**Hand-over note: visit to a city drainage contractor**

They survey storm drains and trunk sewers that people should not have to walk. They want a tethered pipe inspection crawler with a camera that can be raised. We expect to build 40 a year.

**Getting in**
- It goes down shafts with a clear opening of 600 mm. A man in the chamber can fit loose parts with one hand tool.
- The van allows 1.25 m of length, towing gear included, and its davit 75 kg.

**In the pipe**
- Pipes run from 700 mm to 3 m. From 900 to 1,350 mm the camera must reach the centre line; in larger pipes, as near as it can.
- It rides over 75 mm of debris on wet concrete, at 9 m/min or more, while the tether drags with 300 N.
- Stopped, it holds on a slope of 1 in 5. If the tether goes dead, the winch must still be able to haul it out.
- The camera must look all round the wall without unwinding, and swing through at least 300° across that.
- They want to add 2 kg of their own instruments beside the camera.
- IP68: a day under 5 m of water, with silt. Pipes are vented and gas-tested first, so no explosion rating is asked for.

**What it plugs into**
- The truck gives 120 V DC, 480 W continuous, on three separately switched pairs, good for 3.7 A in peaks, 1.5 A and 0.35 A. Its stop button opens the first two.
- The tether ends in a 12-pin plug with an M20 x 1 sleeve.

**Money and making**
- Works cost should stay below €15,000 without tether and truck.
- We have a general machine shop with sheet metal, welding and electronics assembly. Foundries, moulders, plastics formers, gear cutters, heat treaters and platers are within reach.

## Design

## What the pipe and the tether ask

- **Pull:** 300 N of tether plus about 30 N of rolling drag is 165 N a side. On a 267 mm tyre that is 165 x 0.1335 = 22 N m.
- **Turning on the spot:** a side can't push harder than it grips. At 60 kg and a grip of 0.8, that is 0.8 x 589 / 2 x 0.1335 = 31 N m.
- **Camera height:** in a round pipe the outer tyre shoulders touch 293 mm out and 11 mm up. The centre line then lies at 11 + √(R² − 293²): 352 mm in a 900 pipe and 619 mm in a 1,350 pipe.
- **Lift:** I size it for 8 kg, about 6 of camera and lamps and 2 for the customer.

## Wide in the pipe, narrow in the shaft

| Choice | Taken | Rejected, and why |
|---|---|---|
| Running gear | Eight tyres, the outer four removable | Tracks: flat tracks ride on their edges in a round pipe |
| Power to the wheels | One motor a side, one chain to both axles | A motor per axle: one axle may carry all the grip, so each needs full size, and there are four wet housings instead of two |
| Holding | Worm gear, with a clutch behind it | Planetary gears and a brake: hauled out at 20 m/min, the 273:1 train spins its motor at 6,500 rpm |
| Raising the camera | Parallelogram | Mast: 305 mm of stroke plus 100 of guide on a deck at 190 stands 595 high before the camera. Single arm: it tilts the camera by 80° |
| Chassis | Laser-cut plates, screwed together | Milled or cast tub: a block or a pattern for 40 a year |

With eight tyres the section needs a circle of 2 x √(293² + 123²) = 636 mm, too much for the shaft. With four, and the camera folded, it passes one of about 490. Each outer wheel therefore comes off with its adapter by one captive M10 screw. Two dowels carry its torque.

The tyre size follows from the debris. Side plates and chain guards reach down to 90 mm above the floor; a 200 mm tyre would leave 57.

## A drive that locks, yet lets go

Each 93 W motor has a 4:1 stage and gives 875 rpm and 0.96 N m. A 50:1 worm and 11:15 sprockets follow:

- Speed: 875 / 50 x 11/15 = 12.8 rpm, or 10.8 m/min.
- Torque: 0.96 x 50 x 0.49 x 15/11 x 0.95 = 30 N m. The 0.49 is the price of a worm that leads only 4.1° and locks itself.

A tooth clutch ties the worm wheel to the output shaft while the 0.35 A pair is live. The stop button leaves that pair on, so the worms hold. A dead tether opens the clutch and the wheels roll free.

At the 50 N m peak the chain pulls 50 / 0.0305 = 1.6 kN, against about 18 kN of breaking load for an 08B. With all 60 kg on one outer tyre, the axle bends with 589 x 0.192 + 1,640 x 0.0305 = 163 N m at its outer bearing. On 20 mm that is about 210 MPa. A sideways skid at full grip adds 0.8 x 589 x 0.1335 = 63 N m, or 80 MPa, which hardened 420 steel bears once. Whether it lasts isn't shown: the circlip groove and the keyway notch the turning axle, and its fatigue there must be worked out before release.

The idler moves 18 mm, which is worth a full pitch of chain. A new chain puts it in the middle; at the end of its travel an offset link shortens the worn chain.

## Lifting without a sliding seal

A bare linear actuator would be cheaper, but its rod would draw silt through its seal. Instead a Tr12 x 2 screw works inside a sealed base. Its carriage turns a crank, and only a rotating shaft leaves the box. The crank's arm is 35 mm when upright, so 50 N m needs 50 / 0.035 = 1.4 kN. The screw's angular contact bearings stand 4 kN. The screw locks itself.

Links of 335 mm swing from 5° to 85° and carry the camera axis from 348 to 653 mm. A second pair of threads in the cradle block adds 54 mm for larger pipes.

The customer's instruments can't be screwed to the round camera tube. The saddle under it therefore has two M5 threads in each side, 50 mm apart and behind the lamps, for a bracket.

## Looking all round

The head rotates on a hollow spindle with a slip ring, so it never unwinds. A slip ring for the pan as well would crowd the fork; a spiral of flat lead allows ±165°. The pan belt sees 0.85 / 0.0105 = 81 N when the motor's clutch slips, and is good for 120.

The two lamps beside the camera are LED lights of 15 W. Halogen bulbs of the same light would take 85 W each and leave 45 in each body, which would reach about 100 °C and burn a hand. With 15 W it rises by 80 x 15/45 = 27 K, to about 47 °C in a pipe at 20 °C (estimates).

| Axis | Needs | Has |
|---|---|---|
| Drive, a side | 22 N m pulling, 31 turning | 30 rated, 50 peak; about 37 from rest (estimate) |
| Lift | 8 x 9.81 x 0.335 = 26 N m, plus cradle and links | 50 rated, which leaves 24, or 7 kg, for those two |
| Rotation | seal drag, to be measured | 0.5 x 40/18 = 1.1 N m |
| Pan | O-ring drag, to be measured | 0.45 N m |

## Keeping water out

Seven sealed rooms are each left with 0.5 bar of dry nitrogen, which about balances 5 m of water. Axles, output shafts and the camera spindle have seals with two lips back to back. Lids have O-rings.

## Made forty at a time

| Pieces | Material | Process, and what it asks |
|---|---|---|
| Side plates, deck, links, cradle plates | 6061-T6 | Laser-cut, then drilled or reamed; flat shapes |
| Gearboxes, lift base, front box, fork | 6061-T6, anodised | Milled from the block; corners to suit a cutter |
| Crank, carriage | 7075-T6 | Milled |
| Axles, output shafts, seal sleeves | Stainless 420 | Turned, hardened, ground |
| Hubs, spindle, cross shaft | Stainless 303 | Turned |
| Sprockets | C45, zinc-plated | Turned, milled; keyed ones broached |
| Chain guards | ABS, 2.4 mm | Vacuum-formed; 3° of draft, rounded edges |
| Guard rails and feet | S235, painted | Rod bent, feet welded on |
| Chain slippers | Acetal | Milled from strip |
| Head guards, arm covers | Stainless 316 | Laser-cut sheet; the guards' edges are bent over a mandrel |

The cost aim settles the guards. An injection mould 870 mm long can't be paid back by 40 pairs a year; a forming block can. It also keeps castings out: the bearing seats would need the same machining anyway.

Bought: wheels, chain, worm sets, clutches, gear motors, zoom block, LED lights, slip ring, connectors and a potted 24 V converter.

## Leads

Five leads run over two bridges beneath the deck. Those of the motors and the camera drop through one deck hole and rise through another; the lift's starts at the front box's floor, and the tether's goes on to the tail. The camera lead keeps a bow for the top of the lift. Each kind of circuit has its own plug coding; left and right share theirs. A wire bridle takes the tether's pull off its socket.

## Building and mending it

1. Side plates on axle housings, then end plates and deck.
2. Axles with bearings, seals and sprockets.
3. Drive units, built and leak-tested on the bench, lowered in from above.
4. Chains, tensioned by a jack screw, then guards.
5. Lift base, its screw drive hanging from the lid; links, cradle, lamps.
6. Camera, front box, rails, wheels.

A drive unit comes out upward, but only once the rail strap and that side's guard rail, wheels, hubs, chain guard and chain are off, so it is a workshop job. The idler is locked through a plug in the guard.

## Check against the brief

| Target | Verdict |
|---|---|
| 600 mm shaft, one hand tool | Met on four tyres: about 490, loose leads aside; an 8 mm hexagon key fits the outer wheels |
| 1.25 m long | Met: 1.12 as the bridle stands, about 1.19 with it pulled straight |
| 75 kg | To be weighed: 60 estimated, perhaps 65 |
| 700 mm pipe | Met on four tyres, with the same 490 |
| Pipes to 3 m | Light to be tested with the LED lamps |
| Centre line, 900 to 1,350 | Met on eight tyres: 348 to 653 covers 352 to 619; larger pipes get up to 707 |
| 75 mm debris | Clearance met: 90; climbing over it against the tether's drag to be tested. A fixed square edge is missed by sum: it meets the front tyres 64° up, where a grip of 0.8 still pushes back, and the rear ones, which then bear about two thirds of the weight, pull only 0.8 x 589 x 2/3 = 314 of the 330 N. That takes more grip or less drag; the customer must say whether such edges occur |
| 9 m/min | Met: 10.8 |
| 300 N of drag | Torque met; it needs a grip of 330 / 589 = 0.56, to be tested on wet concrete and in silt |
| Hold on 1 in 5 | With a live tether the worm locks, to be tested; missed with a dead one until the drives have their drags |
| Dead tether | Met by the clutch; hauling force to be tested with the drag fitted |
| Endless rotation, 300° swing | Met: endless, 330°; straight down, the crawler itself hides the floor until it has moved on |
| 2 kg of instruments | Met: the lift bears them, and the saddle has four M5 threads for their bracket |
| IP68 at 5 m | To be tested |
| 480 W | Met by sum, to be measured: drives 216, lamps 30, clutches 40 and controls about 50 make 336; short peaks go higher. The first pair then gives 2 x 1.5 + 72 / 120 = 3.6 of its 3.7 A, without the converter's losses, and the clutches take 0.33 of 0.35 A: too close to call, so measure both cold and lower the choppers' limit if need be |
| M20 x 1 plug | Met in thread and number of pins: the socket has M20 x 1 and 12; key and pin pattern to be asked of the customer |
| €15,000 | Not costed; plates, bought wheels and formed guards serve it |

A weak spot I accept:

- At its lowest, the parallelogram's link lines are only 40 mm apart, so pivot play shows most there.

Three I don't accept:

- The axle's fatigue strength isn't shown. If it falls short, the axle must grow thicker or its notches milder.

- The clutch is rated 40 N m and sees 39 at the drive's peak, but the worm's 0.49 is an estimate, and 0.5 already makes it 40. Before release the torque must be measured on a run-in drive, and the motor's 1.5 A reduced if it comes out higher.
- With a dead tether on a slope, only the reel holds the crawler, and it can't hold one that has climbed away from the shaft: that one rolls back on whoever stands in the chamber. Before release each drive must get a friction drag between worm wheel and output shaft, which holds the crawler on 1 in 5 without power, slips for the winch and costs the motor nothing while the clutch is closed. At 65 kg it has to grip with 65 x 9.81 x 0.196 x 0.1335 / 2 x 11/15 = 6.1 N m. Its room and grip in the greased gearbox are still to be shown.

The model doesn't have the friction drags yet.

design.py (build123d, millimetres) builds the pieces and their assembly, and ends with product, the parts list, where each made piece names the folder of its shop programs. Its other words: bodies: what moves as one, the first standing still; joins: how the copies of a body hold; joints: a tree, each at 0 in the pose drawn; loops: pins that close a linkage; couples: gears, screws, belts and cables; rolls: how it runs on the floor; springs: their two ends; cables: drawn only; order: each copy with the way it comes from, and how far; show: about six seconds of the product at work; along: threaded on before the wire is fixed; yearly: how many are made in a year; spec: the ratings, loads, sizes and flows of such a product; drives: what moves each axis; tools: tool points with their payload. Part 1 of 6:

FILE: design.py
"""Tethered inspection crawler for large pipes: eight driven tyres, a parallelogram lift and a pan-and-rotate camera.

The nose points to -x; the left side is -y. Sizes named _Y are distances from the middle plane.
"""
import math
from copy import deepcopy

from build123d import *


# ---------------------------------------------------------------- wheels
TYRE_D, TYRE_W = 267, 86  # tyre 4.10/3.50-4
KNOBS, KNOB_H = 36, 4
SIDEWALL_RIBS = [(74, 37.8), (103, 41.3)]
RIM_SEAT_D, RIM_W, RIM_FLANGE_D, RIM_T = 100, 55, 128, 2  # two-part 4 inch rim
WHEEL_PCD, WHEEL_PILOT = 71, 46  # four M8 bolts, the rim maker's pattern
WHEELBASE = 787
AXLE_X, AXLE_Z = WHEELBASE / 2, TYRE_D / 2
INNER_Y, OUTER_Y = 160, 256  # middles of the inner and the tandem wheels
HUB_Y, ADAPTER_Y, CAP_Y = 104, 176, 296  # where the hub begins, where the adapter meets it, and the adapter's end
FLANGE_D, FLANGE_T = 88, 12
DRIVE_PIN_R, DRIVE_PIN_DEPTH, DRIVE_PIN_PROUD, HUB_SCREW_AT = 18, 12, 18, 20  # the dowels enter 4 before the tandem bolt meets its thread

# ---------------------------------------------------------------- chassis
FRAME_Y, PLATE_T = 76, 8  # inner face and thickness of the side plates
SIDE_Y = FRAME_Y + PLATE_T
FRAME_X, BELLY_Z, ARCH_Z, ARCH_X, BELLY_X = 437, 90, 124, 150, 320
DECK_Z, DECK_T, DECK_TAIL_X = 190, 6, 474
RISE_X, RISE_ANGLE, RISE_R, CORNER_R = 162, 27, 50, 40  # the sides rise to the gearboxes
DECK_SCREW_X = (-410, -280, -144, -5)
END_T, END_SCREW_Z = 8, (138, 157, 176)
TETHER_Z, LEADS_Z, TOW_Y, TOW_Z = 168, 165, 50, 161
TETHER_THREAD, TETHER_THREAD_L, TETHER_FLAT, TETHER_BACK = 22, 15, 10, 30  # the tether socket: M22 x 1.5 with a flat, and its moulded back
TETHER_COUPLING_AT, TETHER_L, TETHER_NOTCH_W = 17, 32, 70  # its M20 x 1 for the plug's locking sleeve, and the room in the deck to turn that by hand
CLIP_X, CLIP_REACH, CLIP_T, TETHER_LEAD_D = 330, 12, 1.5, 8  # a clip under the deck takes the pull of its lead
CABLE_HOLE_X, CABLE_HOLE_D = (-138, 228), 52
BRIDGE_X, BRIDGE_T, BRIDGE_H, BRIDGE_SPAN, BRIDGE_SCREW_Y = (-40, 110), 8, 30, 44, 27  # they carry the leads under the deck
EARTH_AT = (28, 174)  # in the tail plate
CONVERTER_X, CONVERTER_L, CONVERTER_W, CONVERTER_H, CONVERTER_FLANGE = -316, 64, 50, 28, 3  # under the deck
CONVERTER_SCREWS = [(x, y) for x in (-22, 22) for y in (-31, 31)]
DRAINS = [(x, y) for x in (-205, 330) for y in (-58, 58)]
WEEP_HOLES, WEEP_D = [(-98, s * y) for y in (26, 48) for s in (-1, 1)], 12
HOUSING_SPIGOT, HOUSING_PCD, HOUSING_D, HOUSING_VALVE = 52, 67, 54, 26  # axle housings, and the seat of their purge valves
GUARD_DEPTH, GUARD_T, GUARD_DRAFT, GUARD_EDGE_R = 23, 2.4, 3, 6
GUARD_GAP = 0.5  # the guard stands on its sleeves, this far off the plate and inside its edge
GUARD_Y = SIDE_Y + GUARD_GAP
GUARD_BOSS_D, GUARD_BOSS_H = 70, 3  # it stands 6 clear of the inner tyre
GUARD_POSTS = [(-335, 138), (335, 160), (385, 195)]
RAIL_D, RAIL_Y, RAIL_R, RAIL_TOP = 12, 80, 25, 354
FOOT_T, FOOT_W, FOOT_REACH, TAIL_FOOT_REACH = 6, 14, (16, 32), (12, 27)  # two screws a foot: into the side plate ahead, into the tail plate behind
RAIL_PATH = [(148, DECK_Z + FOOT_T), (148, RAIL_TOP), (400, RAIL_TOP), (450, 288), (450, DECK_Z + FOOT_T)]
STRAP_X, STRAP_W, STRAP_T, STRAP_PITCH = 358, 50, 3, 32
REST_X, REST_T, REST_SCREW_Y = 275, 10, 45  # the rest under the motors
BUFFER_X, BUFFER_Y = -155, 56
SONDE_X, SONDE_Y, SONDE_D, SONDE_L, SONDE_TIES = 234, 52, 20, 88, (244, 264)

# ---------------------------------------------------------------- chain drive, ISO 606 08B-1
CHAIN_PITCH, CHAIN_ROLLER, CHAIN_H, CHAIN_Y = 12.7, 8.51, 11.8, 94.5
SPROCKET_N, SPROCKET_T, SPROCKET_L, SPROCKET_OD, SPROCKET_HUB = 15, 7.2, 19, 66, 36  # on the axles
SMALL_N, SMALL_OD, SMALL_HUB, PINION_L, IDLER_L = 11, 50, 30, 18, 12  # on the gearbox, and the idler
SPROCKET_R, SMALL_R = (CHAIN_PITCH / 2 / math.sin(math.pi / teeth) for teeth in (SPROCKET_N, SMALL_N))
SPROCKET_Y, TEETH_AT = CHAIN_Y - SPROCKET_L / 2, SPROCKET_L / 2
ROLLER_X, ROLLER_Z = 228, 180  # the idler that tensions the chain
ROLLER_LOW, ROLLER_HIGH = 171, 189  # its travel takes up one pitch; then an offset link shortens the chain
ROLLER_MIDDLE, ROLLER_TRAVEL = (ROLLER_X, (ROLLER_LOW + ROLLER_HIGH) / 2), ROLLER_HIGH - ROLLER_LOW
ROLLER_SEAT, NUT_BAR_W, NUT_BAR_L, NUT_BAR_T, KEY_HOLE_D = 9, 26, 44, 8, 28
STUB_SPIGOT, STUB_FOOT_D, STUB_FOOT_T, STUB_D, STUB_L = 14, 30, 4, 18, 20  # its foot stands on bare metal, its spigot in the plate's slot
JACK_L, JACK_THREAD_Z, JACK_SEAT_Z, JACK_SEAT_W = 30, 209, 221, 10  # a screw in the plate's upper edge sets the chain and bears its pull toward slack
IDLER_Y = SIDE_Y + STUB_FOOT_T + 1  # the flange of its bush lies between
IDLER_TEETH_AT = CHAIN_Y - IDLER_Y
SLIPPER_X, SLIPPER_TOPS, SLIPPER_H, SLIPPER_R, SLIPPER_W = 138, (140, 168), 12, 20, 19  # one under each run, so that the two never meet
SLIPPER_SCREW_X = (-125, 0, 125)

# ---------------------------------------------------------------- drive units
OUT_X, OUT_Z, WORM_CENTRES = 383, 248, 40
WORM_RATIO, WORM_MODULE = 50, 1.25  # one start, so that it leads 4.1 degrees and locks itself
WHEEL_PITCH_D = WORM_RATIO * WORM_MODULE
WORM_PITCH_D = 2 * WORM_CENTRES - WHEEL_PITCH_D
MOTOR_Y, MOTOR_Z = 38.5, OUT_Z + WORM_CENTRES
CAP_X, CAN_X, FLANGE_X, GEARBOX_X, GEARBOX_END = 172, 182, 316, 330, 433  # motor cap, housing, flange and gearbox
GEARBOX_W, GEARBOX_Z0, GEARBOX_Z1, GEARBOX_R = 75, 200, 332, 55
CAN_W, CAN_UP, CAN_DOWN, CAN_R = 74, 38, 42, 8
CAN_BORE, SPIGOT_L, MOTOR_PAD, TIE_HOLE = 66, 6, 3, 9
TIES = [(x, y) for x in (-29, 29) for y in (-30, 30)]
MOTOR_D, MOTOR_L, MOTOR_PCD, MOTOR_STAGE_D, MOTOR_STAGE_L = 60, 108, 44, 56, 26  # the motor and its planetary stage
MOTOR_X = FLANGE_X - SPIGOT_L - MOTOR_PAD
MOTOR_SOCKET_X = 194
CLUTCH_WIRE = (19, -22)
WHEEL_ROOM_D, WHEEL_ROOM_DEPTH, COVER_D, COVER_T, COVER_PCD = 72, 64, 92, 4, 83
SLOT_W, SHIM_T, SHIM_ROOM = 30, 0.4, 0.5  # the side plate's slot pilots the cover; a shim sets each shaft's end float
WORM_BEARING_X, COIL_PCD, COIL_BORE, ARMATURE_PCD = 409, 52, 35, 46
CLUTCH_D, COIL_PILOT_L = 70, 4.5  # the coil is centred in a recess that is bored with the 6804's seat

# ---------------------------------------------------------------- lift
LINK_L, LINK_W, LINK_T, LINK_END_R, LINK_Y = 335, 32, 8, 17, 52
LIFT_ANGLE, LIFT_LOW, LIFT_HIGH = 46, 5, 85
PIVOT_X, PIVOT_Z = -8, 225  # lower front pivot
PIVOT_DX, PIVOT_DZ = 146, 27  # from the front pivots to the rear ones
REAR_X, REAR_Z = PIVOT_X + PIVOT_DX, PIVOT_Z + PIVOT_DZ
TOP_X = PIVOT_X - LINK_L * math.cos(math.radians(LIFT_ANGLE))  # upper front pivot
TOP_Z = PIVOT_Z + LINK_L * math.sin(math.radians(LIFT_ANGLE))
BRACE_AT, BRACE_W, BRACE_T, BRACE_PITCH = 146, 26, 10, 15
SPRING_ARM, SPRING_POST_X, SPRING_SEAT, SPRING_D, SPRING_WIRE = 53, -80, 6, 11, 1.6
SPRING_Y = LINK_Y + LINK_T + SPRING_SEAT
SPRING_HOOK, SPRING_COILS, SPRING_FREE = 4.5, 90, 162
SPRING_L = math.hypot(REAR_X - SPRING_POST_X, REAR_Z - SPRING_ARM - DECK_Z - SPRING_SEAT) - 2 * SPRING_HOOK
BASE_X0, BASE_X1, BASE_Y, BASE_H, LID_T = -76, 158, 46, 92, 12
BASE_WALL, BASE_FLOOR, NICHE_Y = 12, 8, 21
LID_SCREWS = [(x, y) for x in (-68, 40, 150) for y in (-41.5, 41.5)]
BASE_SCREWS = [(x, y) for x in (-66, 146) for y in (-37, 37)]
BUSH_FLANGE_D, BUSH_SCREW_PCD = 50, 41  # round the front pivot
HATCH_X, HATCH_Z, HATCH_W, HATCH_H, HATCH_T = 66, 232, 96, 64, 4
OPENING_W, OPENING_H, OPENING_R = 68, 36, 6  # behind the hatch
HATCH_SCREWS = [(x, y) for x in (-42, 0, 42) for y in (-26, 26)]
LIFT_SOCKET, LIFT_VALVE = (100, -24), (-22, 218)
LID_Z = DECK_Z + BASE_H
# the screw drive under the lid
SCREW_Z, SCREW_D, SCREW_LEAD, NUT_D = 260, 12, 2, 18
RODS, ROD_D, ROD_SUNK, STOP_L = [(-11.5, 13), (11.5, 13)], 8, 6, 75
LIFT_MODULE, LIFT_TEETH, LIFT_FACE = 1, 38, 8
LIFT_CENTRES = LIFT_MODULE * LIFT_TEETH
FRONT_BLOCK_X = BASE_X0 + BASE_WALL  # the front wall takes the screw's forward thrust
REAR_BLOCK_X, FRONT_BLOCK_T, REAR_BLOCK_T, FRONT_EAR_H = 112, 10, 16, 14
NICHE_X = REAR_BLOCK_X + REAR_BLOCK_T + 0.05  # the ledges beside the gears' niche take its rearward thrust
REAR_EAR_H, LEDGE_R = 2 * (LID_Z - SCREW_Z), 5.5  # the rear block's ears bear on them as far below the screw as above it
FRONT_EAR_Y, REAR_EAR_Y, LIFT_MOTOR_PCD, LIFT_MOTOR_PILOT, LIFT_MOTOR_SUNK, LIFT_MOTOR_L = 19.5, 24.5, 28, 22, 12, 110.5
CARRIAGE_W, CARRIAGE_L, CARRIAGE_DOWN, CARRIAGE_UP, CHANNEL_W = 40, 24, 14, 20, 10
CRANK_W, CRANK_H, CRANK_PIN_Y, SQUARE = 67.6, 52, 9, 14
SWITCH_X, SWITCH_H, SWITCH_GAP = (-44.5, 36.5), 4.5, 1  # each senses 5 ahead of its screw, where the carriage's edge stands at 5 and at 85 degrees
LEAD_GROOVE, LEAD_GROOVE_DEPTH = [(-37, -3.6), (50, -3.6)], 2

# ---------------------------------------------------------------- cradle, measured from the upper front pivot
CRADLE_Y, CRADLE_T = 40, 6
CRADLE_OUTLINE = [(-18, -18, 16), (165, -18, 6), (165, 47, 8), (98, 47, 2), (94, 43, 2), (-42, 43, 10), (-42, 20, 12), (-18, 20, 6)]  # lower behind the lamp bar, for the head to turn
BAR_X0, BAR_X1, BAR_Z, BAR_W, BAR_T, BAR_SCREW_X = -42, 98, 34, 28, 6, -27
POST_SCREW_X, POST_T = (76, 89), 24
POST_OUTLINE = [(69, 20, 2), (98, 20, 2), (98, 57, 6), (150, 57, 2), (150, 68, 2), (109, 68, 0), (69, 50, 4)]
BLOCK_X, BLOCK_L, BLOCK_PITCH = 115, 40, 20
BLOCK_H, BLOCK_RISE = 64, 54
BLOCK_FIT_L, BLOCK_DOWEL_Y, BLOCK_DOWEL_PROUD = 5, 15, 5  # fitted screws locate it in the plates, and two dowels the saddle on it
SADDLE_L, SADDLE_W, SADDLE_FLOOR, SADDLE_H = 279, 44, 8, 13
SADDLE_TAIL_L, SADDLE_TAIL_T, CAP_PIN_AT, CAP_PIN_DEPTH = 15, 3.8, 7, 12  # a pin in the rear cap drops into its tail: it clocks the camera and stops it both ways
CAMERA_Z = TOP_Z + 94
SADDLE_X = TOP_X + BLOCK_X - BLOCK_L / 2
BAND_X = (-38, 80)
INSTRUMENT_X, INSTRUMENT_UP = (140, 190), 5.5  # threads in the saddle's sides, between the band clamps
LAMP_X, LAMP_Y, LAMP_D, LAMP_L, LAMP_FLAT, LAMP_SCREW_AT = -141, 64, 44, 80, 26, (33, 44)
LAMP_COLLAR_D, LAMP_COLLAR_W, LAMP_COLLAR_AT, LAMP_COLLAR_END = 58, 46, 26, 50

# ---------------------------------------------------------------- camera
TUBE_X, TUBE_L, TUBE_D, TUBE_WALL, TUBE_SEAT = -146, 280, 80, 3, 75
TUBE_MOUTH, TUBE_MOUTH_L = 76.2, 9.5  # wider where the screws are, so that the O-rings pass their holes untouched
TUBE_SCREW_IN, TUBE_SCREW_ANGLES = 6, (90, 210, 330)
BULKHEAD_LIP, BULKHEAD_L = 4, 41
REAR_CAP_D, REAR_CAP_L, REAR_PLUG_L, REAR_CAP_WALL = 88, 22, 20, 10
GLANDS = [(0, 4), (-16, 15), (16, 15)]
POD_X, POD_D, POD_FLAT, POD_FRONT, POD_BACK, FACE_D, FACE_T = -262, 88, 31, 30, 46, 80, 7
FINS, DOME_FINS, FIN_PITCH, FIN_GAP, FIN_DEPTH, FIN_START = 8, 3, 5.5, 2.5, 4, 22
POD_ROOM_W, POD_ROOM_H, POD_ROOM_R, POD_ROOM_DEPTH = 48, 40, 8.5, 60
POD_SCREW_UP, POD_SCREW_SEAT = 26, 29.5
FACE_SCREWS = [(x, y) for x in (-14, 14) for y in (-27, 27)]
WINDOW_D, LIGHT_Y, LIGHT_STEM, MODULE_EAR_Y = 26, 27, (21.5, -7), 20
# the fork, measured from the pod's middle
FORK_NOSE, FORK_THROAT, FORK_BACK, FORK_Y, FORK_BACK_R = -38, 58, 104, 35, 8
ARM_IN, ARM_STEP, ARM_OUT, RIB_Y, RIB_X0, RIB_X1 = 32, 37, 50, 21, -30, 95
BELT_CENTRES, BELT_ROOM_W, BELT_FLOOR = 75, 25, 41
PAN_PLATE_L, PAN_PLATE_T, PAN_PLATE_SUNK, PAN_SLIDE = 24, 2, 1.5, 1  # the pan motor hangs on a plate that slides this far each way to tension the belt
PAN_PLATE_SCREWS = [(-18, -4.5), (-18, 4.5)]  # from the motor's axis
PAN_MOTOR_D, PAN_MOTOR_L, PAN_MOTOR_PILOT, PAN_SHAFT_D, PAN_SHAFT_FLAT = 22, 62, 10, 6, 2.5
ARM_SCREWS = [(x, y) for x in (-18, 89) for y in (-16.5, 16.5)]
ARM_COVER_T, HEAD_GUARD_T, HEAD_GUARD_Y, HEAD_GUARD_R = 3, 1.5, 20, 12
HEAD_GUARD_X0, HEAD_GUARD_X1 = -42, 95
HEAD_WING, HEAD_NOSE, HEAD_TAIL, HEAD_TAB_W = (60, 10), (30, 7), (45, 5), 36  # angle and straight length of the bent edges
FORK_VALVE = (81, -12)
PAN_RANGE = 165
PAN_TRACK_ANGLE, PAN_TRACK_W = PAN_RANGE + 1, 5
PAN_STOP_R, PAN_STOP_DEPTH, PAN_STOP_SUNK = 21.5, 2.4, 8.7  # a screw in the lower arm ends the pan just past its range
# rotation drive
SPINDLE_PCD, ROLL_MODULE, ROLL_TEETH, PINION_TEETH, ROLL_FACE = 41, 0.8, 40, 18, 6
SPINDLE_TRACK, SPINDLE_SEAL_D, SPINDLE_BEARING_AT = 30, 42, 9
SPINDLE_CONE_D, SPINDLE_CONE_L = 27.3, 4  # the seal's lips are led onto the track by a polished cone of 19 degrees, to DIN 3760
ROLL_CENTRES = ROLL_MODULE * (ROLL_TEETH + PINION_TEETH) / 2
MOUNT_D, MOUNT_T, MOUNT_GAP = 70, 3, 20
BOARD_POSTS = (70, 100)  # two standoffs bring the board within a finger's reach of the tube's rear end
MOUNT_POSTS = [(29 * math.cos(math.radians(a)), 29 * math.sin(math.radians(a))) for a in (90, 210, 330)]
ROLL_MOTOR_PCD, PAN_MOTOR_PCD, SLIP_RING_PITCH = 17, 17, 19
DOG_W, DOG_DEPTH = 2.5, 3  # the slot in the spindle's end that turns the slip ring's rotor

# ---------------------------------------------------------------- front box
BOX_X, BOX_L, BOX_W, BOX_H, BOX_LID_T = -334, 208, 86, 35, 3
BOX_END, BOX_WALL, BOX_FLOOR, BOX_ROOM_R, BOX_FLOOR_SOCKETS = 8, 11, 8, 5.5, [(85, -16), (85, 16)]
BOX_SOCKET_Z, BOX_SIDE_SOCKET, BOX_REAR_SOCKETS = 21, 80, (-16, 18)
LID_SEAM_X, LID_SEAM_W, LID_SEAM_DEPTH = 93, 0.3, 0.3
BOX_LID_SCREWS = [(x, y) for x in (-99, -33, 33, 99) for y in (-39, 39)]
BOX_FEET = [(x, y) for x in (-99, 60) for y in (-37, 37)]
BOARD_L, BOARD_W, BOARD_T, BOARD_X, BOARD_UP = 84, 60, 1.6, (-52, 33), 3
BOARD_HOLES = [(x, y) for x in (-37, 37) for y in (-25, 25)]
CAMERA_BOARD_D, BOARD_SLOT_Y, BOARD_SLOT_L, BOARD_SLOT_W = 68, 9, 26, 8  # the plugs of slip ring and motor pass this slot
# where the leads plug into the boards
DRIVE_PLUGS = {"supply": (35, 0), "left": (22, -24.5), "right": (22, 24.5), "link": (-35, 0)}
CONTROL_PLUGS = {"tether": (33, 0), "lift": (14, -24), "camera": (14, 24), "link": (-36, 0)}
CAMERA_PLUGS = {"cable": (0, 19), "head": (-26, 2), "motor": (0, -27)}

# ---------------------------------------------------------------- standards
PITCH = {2: 0.4, 2.5: 0.45, 3: 0.5, 4: 0.7, 5: 0.8, 6: 1, 8: 1.25, 10: 1.5, 12: 1.75}  # ISO metric coarse
TAP_DRILL = {2: 1.6, 2.5: 2.05, 3: 2.5, 4: 3.3, 5: 4.2, 6: 5, 8: 6.8, 10: 8.5, 12: 10.2}
CLEAR = {2: 2.4, 2.5: 2.9, 3: 3.4, 4: 4.5, 5: 5.5, 6: 6.6, 8: 9, 10: 11}  # ISO 273 medium
HEAD = {2: 3.8, 2.5: 4.5, 3: 5.5, 4: 7, 5: 8.5, 6: 10, 8: 13, 10: 16}  # ISO 4762
KEY_HEX = {2: 1.5, 2.5: 2, 3: 2.5, 4: 3, 5: 4, 6: 5, 8: 6, 10: 8}
SMALL_HEX = {2: 1.3, 3: 2, 4: 2.5, 5: 3, 6: 4, 8: 5}  # button and countersunk heads
BEARINGS = {6004: (20, 42, 12), 6003: (17, 35, 10), 6002: (15, 32, 9), 6804: (20, 32, 7), 6200: (10, 30, 9), 708: (8, 22, 7), 6800: (10, 19, 5), 6805: (25, 37, 7)}
SLIP = 0.04  # off a shaft or spigot that is pushed in by hand
PRESS = 0.02  # off a reamed hole that grips a dowel; twice this on bored and turned fits
TIGHT = 0.01  # of a seat that grips a bearing: k6 on shafts, M7 in bores
GLAND = {1.5: (1.2, 2), 2: (1.6, 2.7)}  # O-ring cord: depth and width of its groove
SEAL_CORD, SEAL_W, SEAL_DEPTH, SEAL_AT = 2, 2.5, 1.6, 2.5  # O-rings under lids: the milled groove, and its middle from the opening
KEY_W, KEYWAY_TO = 6, 12.8  # DIN 6885 in a bore of 20
AXLE_KEY, OUT_KEY, CLUTCH_KEY = (6, 50, 3.5), (6, 27, 3.5), (6, 32, 3.5)  # DIN 6885 seats: width, length, depth
WASHER_T, HEAVY_WASHER_T, END_WASHER_T = 1.6, 3, 4  # ISO 7093 M6 and ISO 7092 M10; DIN 6340 M6; turned
# Connectors: mounting thread (x 1.5), coupling thread (x 1), nut, insert, hexagon.
M12, M15, M20 = (12, 12, 15, 8, 15), (14, 15, 19, 11.5, 18), (16, 20, 23, 15.5, 22)
SOCKET_THREAD = M12[0]
# Each circuit has a coding of its own, so that no plug enters a socket of another: size, angle of the second key, rating.
CODINGS = {"Motor": (M12, 70, "M12 K-coded to IEC 61076-2-111, 4 pins and earth, 630 V 12 A"),
           "Converter": (M12, 110, "M12 M-coded to IEC 61076-2-111, 5 pins and earth, 630 V 8 A"),
           "Lamp": (M12, 150, "M12 S-coded to IEC 61076-2-111, 2 pins and earth, 630 V 12 A"),
           "Lift": (M12, 230, "M12 A-coded to IEC 61076-2-101, 8 pins, 30 V 2 A"),
           "Camera": (M15, 120, "M15 hybrid, 3 pins and earth for 630 V 14 A, 5 pins for 63 V 3.6 A"),
           "Tether": (M20, 120, "underwater circular, 12 pins with earth, 300 V 5 A a pin")}
UP, DOWN = (Align.CENTER, Align.CENTER, Align.MIN), (Align.CENTER, Align.CENTER, Align.MAX)


# ================================================================ sketch and feature helpers
def polar(r, angle):
    return r * math.cos(math.radians(angle)), r * math.sin(math.radians(angle))


def bolt_circle(pcd, count=4, start=45):
    return [polar(pcd / 2, start + k * 360 / count) for k in range(count)]


def outline(*corners):
    """A face through corners (x, y) or (x, y, radius), listed anticlockwise."""
    with BuildSketch() as face:
        Polygon(*[c[:2] for c in corners], align=None)
        for x, y, *radius in corners:
            if radius and radius[0]:
                fillet(face.vertices().sort_by_distance((x, y, 0))[0], radius[0])
    return face.sketch


def broken(corners):
    """(r, z) points of a turned section from its corners (diameter, z) or (diameter, z, chamfer)."""
    plain, points = [(c[0] / 2, c[1]) for c in corners], []
    for k, corner in enumerate(corners):
        if len(corner) < 3:
            points.append(plain[k])
            continue
        for other in (plain[k - 1], plain[(k + 1) % len(plain)]):
            share = corner[2] / math.dist(plain[k], other)
            points.append(tuple(a + (b - a) * share for a, b in zip(plain[k], other)))
    return points


def half_section(corners):
    with BuildSketch(Plane.XZ) as section:
        Polygon(*broken(corners), align=None)
    return section.sketch


def groove(d, root, z0, z1):
    """Corners of a square groove in the diameter d."""
    return [(d, z0), (root, z0), (root, z1), (d, z1)]


def blind_thread(m, z, depth, way=1):
    """Corners of a tapped hole on the axis, from its mouth at z down to the axis; way is the side it opens to."""
    floor = z - way * (depth + 3 * PITCH[m])
    return [(m, z), (m, z - way * depth), (TAP_DRILL[m], z - way * depth), (TAP_DRILL[m], floor), (0, floor - way * 0.3 * TAP_DRILL[m])]


def facing(point, way, across=None):
    """A place whose z points along way."""
    return Location(Plane(origin=point, z_dir=way, x_dir=across))


def on_top(points, z):
    return [Location((x, y, z)) for x, y in points]


def underneath(points, z):
    return [facing((x, y, z), (0, 0, -1)) for x, y in points]


def hole(d, depth):
    Cylinder(d / 2, depth, align=DOWN, mode=Mode.SUBTRACT)


def lead_in(d, size=0.5):
    """The chamfer at the mouth of a bore d."""
    Cone(d / 2, d / 2 + size, size, align=DOWN, mode=Mode.SUBTRACT)


def seat(d, depth, lead=0.5):
    hole(d, depth)
    lead_in(d, lead)


def tapped(m, depth):
    """A blind thread, drilled three pitches deeper."""
    hole(m, depth)
    hole(TAP_DRILL[m], depth + 3 * PITCH[m])


def drilled(d, depth):
    """A blind hole that ends in the drill's point."""
    hole(d, depth)
    with Locations((0, 0, -depth)):
        Cone(0, d / 2, 0.3 * d, align=DOWN, mode=Mode.SUBTRACT)


def countersunk(m, depth):
    """For an ISO 10642 head."""
    hole(CLEAR[m], depth)
    Cone(m / 2, 1.12 * m, 0.62 * m, align=DOWN, mode=Mode.SUBTRACT)


def counterbored(m, depth, sunk):
    hole(CLEAR[m], depth)
    hole(math.ceil(HEAD[m] + 0.5), sunk)


def ring_seat(d, cord):
    """The step at the mouth of a bore d, which the flange of its spigot closes to an O-ring groove."""
    hole(d + 2 * GLAND[cord][0], GLAND[cord][1])


def seal_line(width, height, radius, x=0):
    """The middle of the groove round an opening with round corners."""
    with BuildSketch() as face:
        with Locations((x, 0)):
            RectangleRounded(width + 2 * SEAL_AT, height + 2 * SEAL_AT, radius + SEAL_AT)
    return face.sketch


def seal_groove(place, line):
    with BuildSketch(Plane(place)) as band:
        add(offset(line, SEAL_W / 2, mode=Mode.PRIVATE))
        add(offset(line, -SEAL_W / 2, mode=Mode.PRIVATE), mode=Mode.SUBTRACT)
    return extrude(band.sketch, -SEAL_DEPTH, mode=Mode.PRIVATE)


def hexagon(across):
    with BuildSketch() as face:
        RegularPolygon(across / 2, 6, major_radius=False)
    return face.sketch


def gear_outline(module, teeth, backlash):
    """Involute teeth of 20 degrees, one of them on +x."""
    pitch_r = module * teeth / 2
    base_r, tip_r, root_r = pitch_r * math.cos(math.radians(20)), pitch_r + module, pitch_r - 1.25 * module

    def involute(r):
        angle = math.acos(min(base_r / r, 1))
        return math.degrees(math.tan(angle) - angle)

    def half(r):
        return 90 / teeth - math.degrees(backlash / 2 / pitch_r) + involute(pitch_r) - involute(r)

    start_r = max(base_r, root_r)
    radii = (start_r, (start_r + tip_r) / 2, tip_r)
    with BuildSketch() as face:
        with BuildLine():
            for k in range(teeth):
                at = 360 * k / teeth
                for side in (-1, 1):
                    ThreePointArc(*[polar(r, at + side * half(r)) for r in radii])
                    if start_r > root_r:
                        Line(polar(root_r, at + side * half(start_r)), polar(start_r, at + side * half(start_r)))
                Line(polar(tip_r, at - half(tip_r)), polar(tip_r, at + half(tip_r)))
                Line(polar(root_r, at + half(start_r)), polar(root_r, at + 360 / teeth - half(start_r)))
        make_face()
    return face.sketch


def keyway(width, length, depth):
    """DIN 6885 seat in a shaft, along the x of its place."""
    with BuildSketch() as slot:
        SlotOverall(length, width)
    add(Solid.extrude(slot.face(), (0, 0, -depth)), mode=Mode.SUBTRACT)


# ================================================================ chassis
def side_corners(top=DECK_Z, inset=0.0):
    """The side view of the chassis, which side plates and chain guards share."""
    slope, arch = math.tan(math.radians(RISE_ANGLE)), math.atan2(ARCH_Z - BELLY_Z, BELLY_X - ARCH_X)
    end, low, high, shift = FRAME_X - inset, BELLY_Z + inset, ARCH_Z + inset, inset * math.tan(arch / 2)
    rise_x = RISE_X + inset * math.tan(math.radians(RISE_ANGLE / 2))
    corners = [(-end, low, CORNER_R - inset), (-BELLY_X - shift, low, 80 - inset), (-ARCH_X - shift, high, 80 + inset), (ARCH_X + shift, high, 80 + inset),
               (BELLY_X + shift, low, 80 - inset), (end, low, CORNER_R - inset), (end, DECK_Z - inset + (end - rise_x) * slope, RISE_R - inset)]
    if top == DECK_Z:
        return corners + [(rise_x, top - inset, 20 + inset), (-end, top - inset, 12 - inset)]
    return corners + [(RISE_X + 2, DECK_Z + 2 * slope), (RISE_X + 2, top), (-end, top)]


HOUSING_SCREWS = [(x + dx, AXLE_Z + dz) for x in (-AXLE_X, AXLE_X) for dx, dz in bolt_circle(HOUSING_PCD)]
GEARBOX_SCREWS = [(OUT_X + dx, OUT_Z + dz) for dx, dz in bolt_circle(COVER_PCD)]
SLIPPER_SCREWS = [(x, top - SLIPPER_H / 2) for top in SLIPPER_TOPS for x in SLIPPER_SCREW_X]
FOOT_SCREW_X = [RAIL_PATH[0][0] - reach for reach in FOOT_REACH]


def side_plate_blank():
    with BuildSketch() as face:
        add(outline(*side_corners(DECK_Z - DECK_T)))
        with Locations((OUT_X, OUT_Z + 40)):
            SlotCenterToCenter(80, SLOT_W, rotation=90, mode=Mode.SUBTRACT)  # the drive unit is lowered in here
        with Locations(ROLLER_MIDDLE):
            SlotCenterToCenter(ROLLER_TRAVEL, STUB_SPIGOT + 0.3, rotation=90, mode=Mode.SUBTRACT)  # travel of the idler
        with Locations((ROLLER_X, JACK_SEAT_Z + JACK_SEAT_W)):
            RectangleRounded(JACK_SEAT_W, 2 * JACK_SEAT_W, 1, mode=Mode.SUBTRACT)  # a level start for the drill
    return face.sketch


def make_left_side_plate():
    with BuildPart() as plate:
        extrude(side_plate_blank(), PLATE_T)
        with Locations(*on_top([(-AXLE_X, AXLE_Z), (AXLE_X, AXLE_Z)], PLATE_T)):
            hole(HOUSING_SPIGOT, PLATE_T)
        with Locations(*on_top(HOUSING_SCREWS + GEARBOX_SCREWS, PLATE_T)):
            countersunk(5, PLATE_T)
        with Locations(*on_top(GUARD_POSTS, PLATE_T)):
            hole(6, PLATE_T)  # M6
        with Locations(*on_top(SLIPPER_SCREWS, PLATE_T)):
            hole(4, PLATE_T)  # M4
        with Locations(*[facing((x, DECK_Z - DECK_T, PLATE_T / 2), (0, 1, 0)) for x in [*DECK_SCREW_X, *FOOT_SCREW_X]],
                       *[facing((s * FRAME_X, z, PLATE_T / 2), (s, 0, 0)) for s in (-1, 1) for z in END_SCREW_Z]):
            tapped(4, 9)
        with Locations(facing((ROLLER_X, JACK_SEAT_Z, PLATE_T / 2), (0, 1, 0))):
            hole(CLEAR[4], JACK_SEAT_Z - JACK_THREAD_Z)
            hole(4, JACK_SEAT_Z - ROLLER_HIGH)  # M4 for the idler's jack screw
    return plate.part


def make_right_side_plate():
    with BuildPart() as plate:
        add(mirror(make_left_side_plate(), Plane.XZ, mode=Mode.PRIVATE))
    return plate.part


EDGE_Y = FRAME_Y + PLATE_T / 2
DECK_SCREWS = [(x, s * EDGE_Y) for x in DECK_SCREW_X for s in (-1, 1)]
TAIL_SCREW_X, TAIL_SCREW_Y = FRAME_X + END_T / 2, [s * (RAIL_Y - reach) for s in (-1, 1) for reach in TAIL_FOOT_REACH]
FOOT_SCREWS = [(x, s * EDGE_Y) for x in FOOT_SCREW_X for s in (-1, 1)] + [(TAIL_SCREW_X, y) for y in TAIL_SCREW_Y]
BRIDGE_SCREWS = [(x, s * BRIDGE_SCREW_Y) for x in BRIDGE_X for s in (-1, 1)]
DECK_TAPPED = {4: [(CLIP_X, CLIP_REACH)] + BRIDGE_SCREWS + [(CONVERTER_X + x, y) for x, y in CONVERTER_SCREWS],
               5: [(SPRING_POST_X, s * SPRING_Y) for s in (-1, 1)], 6: [(BUFFER_X, s * BUFFER_Y) for s in (-1, 1)]}


def deck_blank():
    with BuildSketch() as face:
        add(outline((-FRAME_X - END_T, -SIDE_Y, 3), (DECK_TAIL_X, -SIDE_Y, 8), (DECK_TAIL_X, SIDE_Y, 8), (-FRAME_X - END_T, SIDE_Y, 3)))
        with Locations(*[((RISE_X + FRAME_X) / 2 + 1, s * SIDE_Y) for s in (-1, 1)]):
            Rectangle(FRAME_X - RISE_X - 1, 2 * PLATE_T + 1, mode=Mode.SUBTRACT)  # the side plates rise through here
        with Locations((DECK_TAIL_X, 0)):
            RectangleRounded(2 * (DECK_TAIL_X - FRAME_X - END_T), TETHER_NOTCH_W, 8, mode=Mode.SUBTRACT)  # over the tether's plug
        with Locations((ROLLER_X, -FRAME_Y), (ROLLER_X, FRAME_Y)):
            RectangleRounded(NUT_BAR_W + 1, 2 * NUT_BAR_T + 4, 1, mode=Mode.SUBTRACT)  # keeps the idlers' nut bars from turning
        for points, d in (([(x, 0) for x in CABLE_HOLE_X], CABLE_HOLE_D), (DRAINS, 16), (WEEP_HOLES, WEEP_D), ([(BOX_X + x, y) for x, y in BOX_FLOOR_SOCKETS], 20), (BASE_SCREWS, CLEAR[6])):
            with Locations(*points):
                Circle(d / 2, mode=Mode.SUBTRACT)
    return face.sketch


def make_deck():
    with BuildPart() as deck:
        extrude(deck_blank(), DECK_T)
        with Locations(*on_top(DECK_SCREWS + FOOT_SCREWS + [(BOX_X + x, y) for x, y in BOX_FEET], DECK_T)):
            hole(CLEAR[4], DECK_T)
        with Locations(*on_top([(REST_X, s * REST_SCREW_Y) for s in (-1, 1)], DECK_T)):
            hole(CLEAR[5], DECK_T)
        for m, points in DECK_TAPPED.items():
            with Locations(*on_top(points, DECK_T)):
                hole(m, DECK_T)
    return deck.part


END_SCREWS = [(s * EDGE_Y, z) for s in (-1, 1) for z in END_SCREW_Z]


def end_plate_blank():
    low, high = BELLY_Z + CORNER_R, DECK_Z - DECK_T
    return outline((-SIDE_Y, low, 3), (SIDE_Y, low, 3), (SIDE_Y, high), (-SIDE_Y, high))


def make_nose_plate():
    with BuildPart() as plate:
        extrude(end_plate_blank(), END_T)
        with Locations(*on_top(END_SCREWS, END_T)):
            hole(CLEAR[4], END_T)
    return plate.part


def tail_plate_blank():
    with BuildSketch() as socket:
        Circle(TETHER_THREAD / 2 + 0.2)
        with Locations((0, TETHER_FLAT + 0.2)):
            Rectangle(TETHER_THREAD, 3, align=(Align.CENTER, Align.MIN), mode=Mode.SUBTRACT)
    with BuildSketch() as face:
        add(end_plate_blank())
        with Locations((0, TETHER_Z)):
            add(socket.sketch, mode=Mode.SUBTRACT)  # its flat clocks the tether socket
    return face.sketch


def make_tail_plate():
    with BuildPart() as plate:
        extrude(tail_plate_blank(), END_T)
        with Locations(*on_top(END_SCREWS, END_T)):
            hole(CLEAR[4], END_T)
        with Locations(*[facing((y, DECK_Z - DECK_T, END_T / 2), (0, 1, 0)) for y in TAIL_SCREW_Y]):
            tapped(4, 9)
        with Locations(*on_top([(-TOW_Y, TOW_Z), (TOW_Y, TOW_Z)], END_T)):
            hole(8, END_T)  # M8 for the towing eyes
        with Locations((*EARTH_AT, END_T)):
            hole(5, END_T)  # M5 for the earth wire, on bare metal; screw and terminal are coated with sealant once tight
    return plate.part


# Axle sizes stand as distances from the middle plane.
INNER_BEARING_Y, OUTER_BEARING_Y, AXLE_SEAL_Y, AXLE_START_Y, AXLE_END_Y, AXLE_KEY_Y = 12, 58, 76, 8, 196, 112
_housing_bore = [(42, SIDE_Y, 0.8), *groove(42, 44.5, 71.85, 70), (42, OUTER_BEARING_Y), (38, OUTER_BEARING_Y), (38, 24), (35, 24, 0.8), (35, 9), (28, 9)]
_housing_skin = [(HOUSING_D, 64), (78, 64, 0.8), (78, FRAME_Y, 0.8), (HOUSING_SPIGOT - SLIP, FRAME_Y), (HOUSING_SPIGOT - SLIP, SIDE_Y, 0.8)]
AXLE_HOUSING = _housing_skin + _housing_bore + [(d, -z, *c) for d, z, *c in reversed(_housing_skin + _housing_bore)]


def make_axle_housing():
    with BuildPart() as housing:
        revolve(half_section(AXLE_HOUSING), Axis.Z)
        with Locations(*on_top(bolt_circle(HOUSING_PCD), FRAME_Y), *underneath(bolt_circle(HOUSING_PCD), -FRAME_Y)):
            hole(5, 12)  # M5
        with Locations(facing((HOUSING_D / 2, 0, 0), (1, 0, 0))):
            hole(13, HOUSING_D / 2 - HOUSING_VALVE)
            hole(6, 9)  # M6 for the purge valve
            hole(5, 16)
    return housing.part


AXLE = [(0, AXLE_START_Y), (17 + TIGHT, AXLE_START_Y, 0.6), *groove(17 + TIGHT, 16.2, INNER_BEARING_Y - 1.1, INNER_BEARING_Y), (17 + TIGHT, 22), (20 + TIGHT, 22, 0.5),
        *groove(20 + TIGHT, 19, OUTER_BEARING_Y - 1.3, OUTER_BEARING_Y), (20 + TIGHT, 70), (25, 70, 0.3), (25, SPROCKET_Y, 0.8), (20 - SLIP, SPROCKET_Y),
        *groove(20 - SLIP, 19, ADAPTER_Y, ADAPTER_Y + 1.3), (20 - SLIP, AXLE_END_Y, 1), *blind_thread(10, AXLE_END_Y, 24)]


def make_axle():  # hardened, with its seats and the seal's track ground
    with BuildPart() as axle:
        revolve(half_section(AXLE), Axis.Z)
        with Locations(facing((10, 0, AXLE_KEY_Y), (1, 0, 0), (0, 0, 1))):
            keyway(*AXLE_KEY)
    return axle.part


def sprocket_section(outside, hub, length, at=TEETH_AT):
    low, high = at - SPROCKET_T / 2, at + SPROCKET_T / 2
    return [(20, 0, 0.5), (hub, 0, 0.5), (hub, low), (outside - 12, low), (outside, at - 2), (outside, at + 2), (outside - 12, high), (hub, high), (hub, length, 0.5), (20, length, 0.5)]


SPROCKET, PINION_SPROCKET = sprocket_section(SPROCKET_OD, SPROCKET_HUB, SPROCKET_L), sprocket_section(SMALL_OD, SMALL_HUB, PINION_L)
IDLER = sprocket_section(SMALL_OD, SMALL_HUB, IDLER_L, IDLER_TEETH_AT)
SPROCKET_SEAT_R, SPROCKET_FLANK = 4.4, 28  # the seat is wider than the roller, so that mud is pressed out


def sprocket_gap(pitch_r):
    """The gap on +x: a round seat and two straight flanks."""
    touch = polar(SPROCKET_SEAT_R, 90 + SPROCKET_FLANK)
    x, y = pitch_r + touch[0], touch[1]
    dx, dy = polar(6, SPROCKET_FLANK)
    with BuildSketch() as gap:
        with BuildLine():
            ThreePointArc((x, y), (pitch_r - SPROCKET_SEAT_R, 0), (x, -y))
            Polyline((x, -y), (x + dx, -y - dy), (x + dx, y + dy), (x, y))
        make_face()
    return gap.sketch


def chain_wheel(section, teeth, pitch_r, keyed=True):
    with BuildPart() as sprocket:
        revolve(half_section(section), Axis.Z)
        with BuildSketch():
            with PolarLocations(0, teeth):
                add(sprocket_gap(pitch_r))
            if keyed:
                with Locations((KEYWAY_TO / 2, 0)):
                    Rectangle(KEYWAY_TO, KEY_W)
        extrude(amount=SPROCKET_L, mode=Mode.SUBTRACT)
    return sprocket.part


def make_sprocket():
    return chain_wheel(SPROCKET, SPROCKET_N, SPROCKET_R)


def make_drive_sprocket():
    return chain_wheel(PINION_SPROCKET, SMALL_N, SMALL_R)


def make_idler_sprocket():
    return chain_wheel(IDLER, SMALL_N, SMALL_R, keyed=False)


def guard_form(inset):
    """The chain guard's outside, or with an inset the form that it is drawn over."""
    with BuildPart() as form:
        extrude(outline(*side_corners(inset=GUARD_GAP + inset)), GUARD_DEPTH - inset, taper=GUARD_DRAFT)
        fillet(form.edges().group_by(Axis.Z)[-1], GUARD_EDGE_R - inset)
        with Locations((OUT_X, OUT_Z, GUARD_DEPTH - inset)):
            Cone(GUARD_BOSS_D / 2 - inset / 2, GUARD_BOSS_D / 2 - inset / 2 - 3, GUARD_BOSS_H, align=UP)
        fillet(form.edges().group_by(Axis.Z)[-1], 4 - inset)
    return form.part


GUARD_HOLES = [((-AXLE_X, AXLE_Z), 42), ((AXLE_X, AXLE_Z), 42), (ROLLER_MIDDLE, KEY_HOLE_D), *[(post, 7) for post in GUARD_POSTS]]
GUARD_DRAINS, GUARD_DRAIN_D, GUARD_DRAIN_AT = (-385, -345, 345, 385), 10, 9


def make_left_chain_guard():
    with BuildPart() as guard:
        add(guard_form(0))
        add(guard_form(GUARD_T), mode=Mode.SUBTRACT)
        for point, d in GUARD_HOLES:
            with Locations((*point, GUARD_DEPTH)):
                hole(d, 2 * GUARD_T)
        with Locations(*[facing((x, BELLY_Z, GUARD_DRAIN_AT), (0, -1, 0)) for x in GUARD_DRAINS]):
            hole(GUARD_DRAIN_D, 3 * GUARD_T)  # flush drains
    return guard.part


def make_right_chain_guard():
    with BuildPart() as guard:
        add(mirror(make_left_chain_guard(), Plane.XZ, mode=Mode.PRIVATE))
    return guard.part


def make_chain_slipper():
    with BuildPart() as slipper:
        with BuildSketch():
            with Locations((0, -SLIPPER_R)):
                SlotCenterToCenter(2 * SLIPPER_X, 2 * SLIPPER_R)
            with Locations((0, -SLIPPER_H / 2)):
                Rectangle(2 * SLIPPER_X + 1.6 * SLIPPER_R, SLIPPER_H, mode=Mode.INTERSECT)
        extrude(amount=SLIPPER_W)
        with Locations(*on_top([(x, -SLIPPER_H / 2) for x in SLIPPER_SCREW_X], SLIPPER_W)):
            counterbored(4, SLIPPER_W, 5)
    return slipper.part


STUB_CLIP_AT = IDLER_Y - SIDE_Y + IDLER_L + 0.2
ROLLER_STUB = [(CLEAR[8], 0.5 - PLATE_T), (STUB_SPIGOT, 0.5 - PLATE_T, 0.5), (STUB_SPIGOT, 0), (STUB_FOOT_D, 0, 0.3), (STUB_FOOT_D, STUB_FOOT_T, 0.3), (STUB_D, STUB_FOOT_T),
               *groove(STUB_D, 17, STUB_CLIP_AT, STUB_CLIP_AT + 1.3), (STUB_D, STUB_L, 0.4), (13.5, STUB_L), (13.5, ROLLER_SEAT), (CLEAR[8], ROLLER_SEAT)]
GUARD_SLEEVE_L = GUARD_GAP + GUARD_DEPTH - GUARD_T
GUARD_SLEEVE = [(6.6, 0), (12, 0, 0.4), (12, GUARD_SLEEVE_L, 0.4), (6.6, GUARD_SLEEVE_L)]


def make_roller_stub():
    with BuildPart() as stub:
        revolve(half_section(ROLLER_STUB), Axis.Z)
    return stub.part


def nut_bar_blank():
    with BuildSketch() as face:
        RectangleRounded(NUT_BAR_W, NUT_BAR_L, 3)
    return face.sketch


def make_nut_bar():
    with BuildPart() as bar:
        extrude(nut_bar_blank(), NUT_BAR_T)
        with Locations((0, 0, NUT_BAR_T)):
            hole(8, NUT_BAR_T)  # M8
    return bar.part


def make_guard_sleeve():
    with BuildPart() as sleeve:
        revolve(half_section(GUARD_SLEEVE), Axis.Z)
    return sleeve.part


STRAP_SCREWS = [(STRAP_X + k * STRAP_PITCH / 2, s * RAIL_Y) for k in (-1, 1) for s in (-1, 1)]


def make_guard_rail():
    with BuildPart() as rail:
        with BuildLine(Plane.XZ) as path:
            FilletPolyline(*RAIL_PATH, radius=RAIL_R)
        with BuildSketch(Plane.XY.offset(RAIL_PATH[0][1])):
            with Locations((RAIL_PATH[0][0], 0)):
                Circle(RAIL_D / 2)
        sweep(path=path.line)
        with Locations(*on_top([(x, 0) for x, _ in STRAP_SCREWS[::2]], RAIL_TOP + RAIL_D / 2)):
            hole(4, RAIL_D)  # M4
    return rail.part


def make_rail_foot():
    with BuildPart() as foot:
        with BuildSketch():
            add(outline((-11, -FOOT_W / 2, 3), (FOOT_REACH[1] + 7, -FOOT_W / 2, 3), (FOOT_REACH[1] + 7, FOOT_W / 2, 3), (-11, FOOT_W / 2, 3)))
            with Locations(*[(reach, 0) for reach in FOOT_REACH]):
                Circle(CLEAR[4] / 2, mode=Mode.SUBTRACT)
        extrude(amount=FOOT_T)
    return foot.part


def make_rear_rail_foot():  # it reaches inward along the tail plate
    x, end = TAIL_SCREW_X - RAIL_PATH[-1][0], TAIL_FOOT_REACH[1] + 8
    with BuildPart() as foot:
        with BuildSketch():
            add(outline((x - 2, -FOOT_W / 2, 2), (10, -FOOT_W / 2, 3), (10, FOOT_W / 2, 10), (x + 7, end, 3), (x - 7, end, 3), (x - 7, 5, 2), (x - 2, 5, 1)))
            with Locations(*[(x, reach) for reach in TAIL_FOOT_REACH]):
                Circle(CLEAR[4] / 2, mode=Mode.SUBTRACT)
        extrude(amount=FOOT_T)
    return foot.part

def make_rail_strap():
    with BuildPart() as strap:
        with BuildSketch():
            RectangleRounded(STRAP_W, 2 * RAIL_Y + RAIL_D + 2, 4)
            with GridLocations(STRAP_PITCH, 2 * RAIL_Y, 2, 2):
                Circle(CLEAR[4] / 2, mode=Mode.SUBTRACT)
        extrude(amount=STRAP_T)
    return strap.part


REST_H = MOTOR_Z - CAN_DOWN - DECK_Z


def motor_rest_blank():
    with BuildSketch() as face:
        add(outline((-60, 0), (60, 0), (60, REST_H, 4), (-60, REST_H, 4)))
        with Locations((0, REST_H / 2 - 4)):
            RectangleRounded(60, 28, 10, mode=Mode.SUBTRACT)
    return face.sketch


def make_motor_rest():
    with BuildPart() as rest:
        extrude(motor_rest_blank(), REST_T)
        with Locations(*[facing((s * REST_SCREW_Y, 0, REST_T / 2), (0, -1, 0)) for s in (-1, 1)]):
            tapped(5, 12)
    return rest.part


def cable_bridge_blank():
    """It hangs from y = 0."""
    inside, outside, floor = BRIDGE_SPAN / 2, BRIDGE_SCREW_Y + 5, LEADS_Z - 4 - DECK_Z + DECK_T
    return outline((-outside, -BRIDGE_H, 1), (outside, -BRIDGE_H, 1), (outside, 0), (inside, 0), (inside, floor, 4), (-inside, floor, 4), (-inside, 0), (-outside, 0))


def make_cable_bridge():
    with BuildPart() as bridge:
        extrude(cable_bridge_blank(), BRIDGE_T)
        with Locations(*[facing((s * BRIDGE_SCREW_Y, 0, BRIDGE_T / 2), (0, 1, 0)) for s in (-1, 1)]):
            hole(CLEAR[4], BRIDGE_H)
    return bridge.part


# ================================================================ hubs
HUB_L, HUB_FLANGE_AT = ADAPTER_Y - HUB_Y, INNER_Y - RIM_T - HUB_Y
HUB = [(20, 0, 0.6), (38, 0, 0.6), (38, HUB_FLANGE_AT - FLANGE_T), (FLANGE_D, HUB_FLANGE_AT - FLANGE_T, 0.8), (FLANGE_D, HUB_FLANGE_AT, 0.8),
       (WHEEL_PILOT, HUB_FLANGE_AT), (WHEEL_PILOT, HUB_L, 1), (20, HUB_L, 0.6)]
DRIVE_PINS = [(0, -DRIVE_PIN_R), (0, DRIVE_PIN_R)]


def make_hub():
    with BuildPart() as hub:
        revolve(half_section(HUB), Axis.Z)
        with BuildSketch():
            with Locations((KEYWAY_TO / 2, 0)):
                Rectangle(KEYWAY_TO, KEY_W)
        extrude(amount=HUB_L, mode=Mode.SUBTRACT)
        with Locations(*on_top(bolt_circle(WHEEL_PCD, start=0), HUB_FLANGE_AT)):
            hole(8, FLANGE_T)  # M8
        with Locations(*on_top(DRIVE_PINS, HUB_L)):
            drilled(6 - PRESS, DRIVE_PIN_DEPTH + 0.5)  # dowels, reamed
        with Locations(facing((19, 0, HUB_SCREW_AT), (1, 0, 0))):
            hole(6, 8)  # M6 set screw on the key
    return hub.part


ADAPTER_L, ADAPTER_FLANGE_AT, ADAPTER_SUNK = CAP_Y - ADAPTER_Y, OUTER_Y - RIM_T - ADAPTER_Y, 14
ADAPTER = [(20, 1.5, 0.8), (28, 1.5), (28, 0), (WHEEL_PILOT, 0, 0.6), (WHEEL_PILOT, ADAPTER_FLANGE_AT - FLANGE_T), (FLANGE_D, ADAPTER_FLANGE_AT - FLANGE_T, 0.8), (FLANGE_D, ADAPTER_FLANGE_AT, 0.8),
           (WHEEL_PILOT, ADAPTER_FLANGE_AT), (WHEEL_PILOT, ADAPTER_L, 1.5), (19, ADAPTER_L, 0.4), *groove(19, 20, ADAPTER_L - 2.2, ADAPTER_L - 3.5),
           (19, ADAPTER_L - ADAPTER_SUNK), (11, ADAPTER_L - ADAPTER_SUNK), (11, 60), (16, 58.5), (16, 22), (20, 22)]


def make_tandem_adapter():
    with BuildPart() as adapter:
        revolve(half_section(ADAPTER), Axis.Z)
        with Locations(*on_top(bolt_circle(WHEEL_PCD, start=0), ADAPTER_FLANGE_AT)):
            hole(8, FLANGE_T)  # M8
        with Locations(*underneath(DRIVE_PINS, 0)):
            drilled(6.2, DRIVE_PIN_PROUD + 2)
            lead_in(6.2, 0.8)
    return adapter.part


# ================================================================ drive units
# Gearbox, cover and output shaft are drawn about the output axis, with z = 0 on the side plate's inner face.
WORM_AT = MOTOR_Y - FRAME_Y
COVER_SCREWS = bolt_circle(COVER_PCD, 2, 0)
GEARBOX_VALVE = facing((GEARBOX_END - OUT_X, 0, WORM_AT), (1, 0, 0))  # for grease, the leak test and the purge of gearbox and motor housing


def make_left_gearbox():
    x0, x1, y0, y1 = GEARBOX_X - OUT_X, GEARBOX_END - OUT_X, GEARBOX_Z0 - OUT_Z, GEARBOX_Z1 - OUT_Z
    front = facing((x0, WORM_CENTRES, WORM_AT), (-1, 0, 0), (0, 0, 1))
    with BuildPart() as box:
        extrude(outline((x0, y0, 10), (x1, y0, 30), (x1, y1, GEARBOX_R), (x0, y1)), -GEARBOX_W)
        hole(COVER_D + 0.4, COVER_T)
        hole(WHEEL_ROOM_D, WHEEL_ROOM_DEPTH - COIL_PILOT_L)
        with Locations((0, 0, COIL_PILOT_L - WHEEL_ROOM_DEPTH)):
            hole(CLUTCH_D, COIL_PILOT_L)  # the clutch's coil, whose chamfer leads it in
        with Locations((0, 0, -COVER_T)):
            ring_seat(WHEEL_ROOM_D, 2)
        with Locations(*on_top(bolt_circle(COVER_PCD), -COVER_T)):
            tapped(5, 10)
        with Locations(*on_top(COVER_SCREWS, -COVER_T)):
            tapped(3, 7)
        with Locations((0, 0, -WHEEL_ROOM_DEPTH)):
            seat(32, 7 + SHIM_ROOM)  # bearing 6804
            hole(28, 8.3)
        with Locations(*on_top(bolt_circle(COIL_PCD, 2, 90), -WHEEL_ROOM_DEPTH)):
            tapped(4, 6.4)
        with Locations(GEARBOX_VALVE):
            hole(6, 8)  # M6
            hole(5, 16)
        with Locations(front):
            hole(CAN_BORE, SPIGOT_L)
            ring_seat(CAN_BORE, 2)
            hole(33, WORM_BEARING_X - GEARBOX_X - 2)
            with Locations((0, 0, GEARBOX_X + 2 - WORM_BEARING_X)):
                seat(30 - TIGHT, 11)  # bearing 6200
            hole(24, WORM_BEARING_X - GEARBOX_X + 10)
            with Locations(*TIES):
                tapped(5, 10)
            with Locations((-CLUTCH_WIRE[0], CLUTCH_WIRE[1], -SPIGOT_L)):
                hole(4, 25)  # the clutch's lead
    return box.part


def make_right_gearbox():
    with BuildPart() as box:
        add(mirror(make_left_gearbox(), Plane.XZ, mode=Mode.PRIVATE))
    return box.part


COVER_SEAL_AT = -9.5  # the seal goes in from inside; the pilot outside it closes round the sleeve and keeps grit off its lips
GEARBOX_COVER = [(42, -23, 0.6), (52, -23, 0.6), (52, -12), (WHEEL_ROOM_D - SLIP, -12, 0.8), (WHEEL_ROOM_D - SLIP, -COVER_T), (COVER_D, -COVER_T, 0.3), (COVER_D, 0, 0.3),
                 (SLOT_W - 0.3, 0), (SLOT_W - 0.3, 6, 0.6), (26, 6), (26, COVER_SEAL_AT + 7), (37, COVER_SEAL_AT + 7), (37, -11, 0.6), (42, -11)]


def make_gearbox_cover():
    with BuildPart() as cover:
        revolve(half_section(GEARBOX_COVER), Axis.Z)
        with Locations(*bolt_circle(COVER_PCD)):
            hole(CLEAR[5], COVER_T)
        with Locations(*COVER_SCREWS):
            countersunk(3, COVER_T)
    return cover.part


OUT_END, OUT_START, COLLAR_AT = SPROCKET_Y + PINION_L - FRAME_Y, -WHEEL_ROOM_DEPTH - BEARINGS[6804][2], -29
OUT_KEY_AT, CLUTCH_KEY_AT = OUT_END - PINION_L - KEY_W / 2 + OUT_KEY[1] / 2, (COLLAR_AT - WHEEL_ROOM_DEPTH) / 2  # the sprocket's keyway runs out at the end
OUTPUT_SHAFT = [(0, OUT_START), (20 + TIGHT, OUT_START, 0.6), (20 + TIGHT, COLLAR_AT), (34, COLLAR_AT, 0.3), (34, -26, 0.5), (25, -26), (25, -23, 0.3),
                (20 + TIGHT, -23), (20 + TIGHT, -11), (20 - SLIP, -10), (20 - SLIP, OUT_END - 0.5, 0.8), *blind_thread(6, OUT_END - 0.5, 14)]
SEAL_SLEEVE = [(20, GLAND[1.5][1]), (20 + 2 * GLAND[1.5][0], GLAND[1.5][1]), (20 + 2 * GLAND[1.5][0], 0), (25, 0, 0.3),  # the step holds an O-ring on the shaft
               (25, SPROCKET_Y - FRAME_Y + 11, 0.8), (20, SPROCKET_Y - FRAME_Y + 11, 0.4)]
END_WASHER = [(CLEAR[6], 0), (30, 0), (30, END_WASHER_T, 1), (2.24 * 6, END_WASHER_T), (CLEAR[6], END_WASHER_T - (2.24 * 6 - CLEAR[6]) / 2)]


def make_output_shaft():  # hardened and ground
    with BuildPart() as shaft:
        revolve(half_section(OUTPUT_SHAFT), Axis.Z)
        for at, key in ((OUT_KEY_AT, OUT_KEY), (CLUTCH_KEY_AT, CLUTCH_KEY)):
            with Locations(facing((10 + TIGHT, 0, at), (1, 0, 0), (0, 0, 1))):
                keyway(*key)
    return shaft.part


def make_seal_sleeve():  # hardened and ground
    with BuildPart() as sleeve:
        revolve(half_section(SEAL_SLEEVE), Axis.Z)
    return sleeve.part
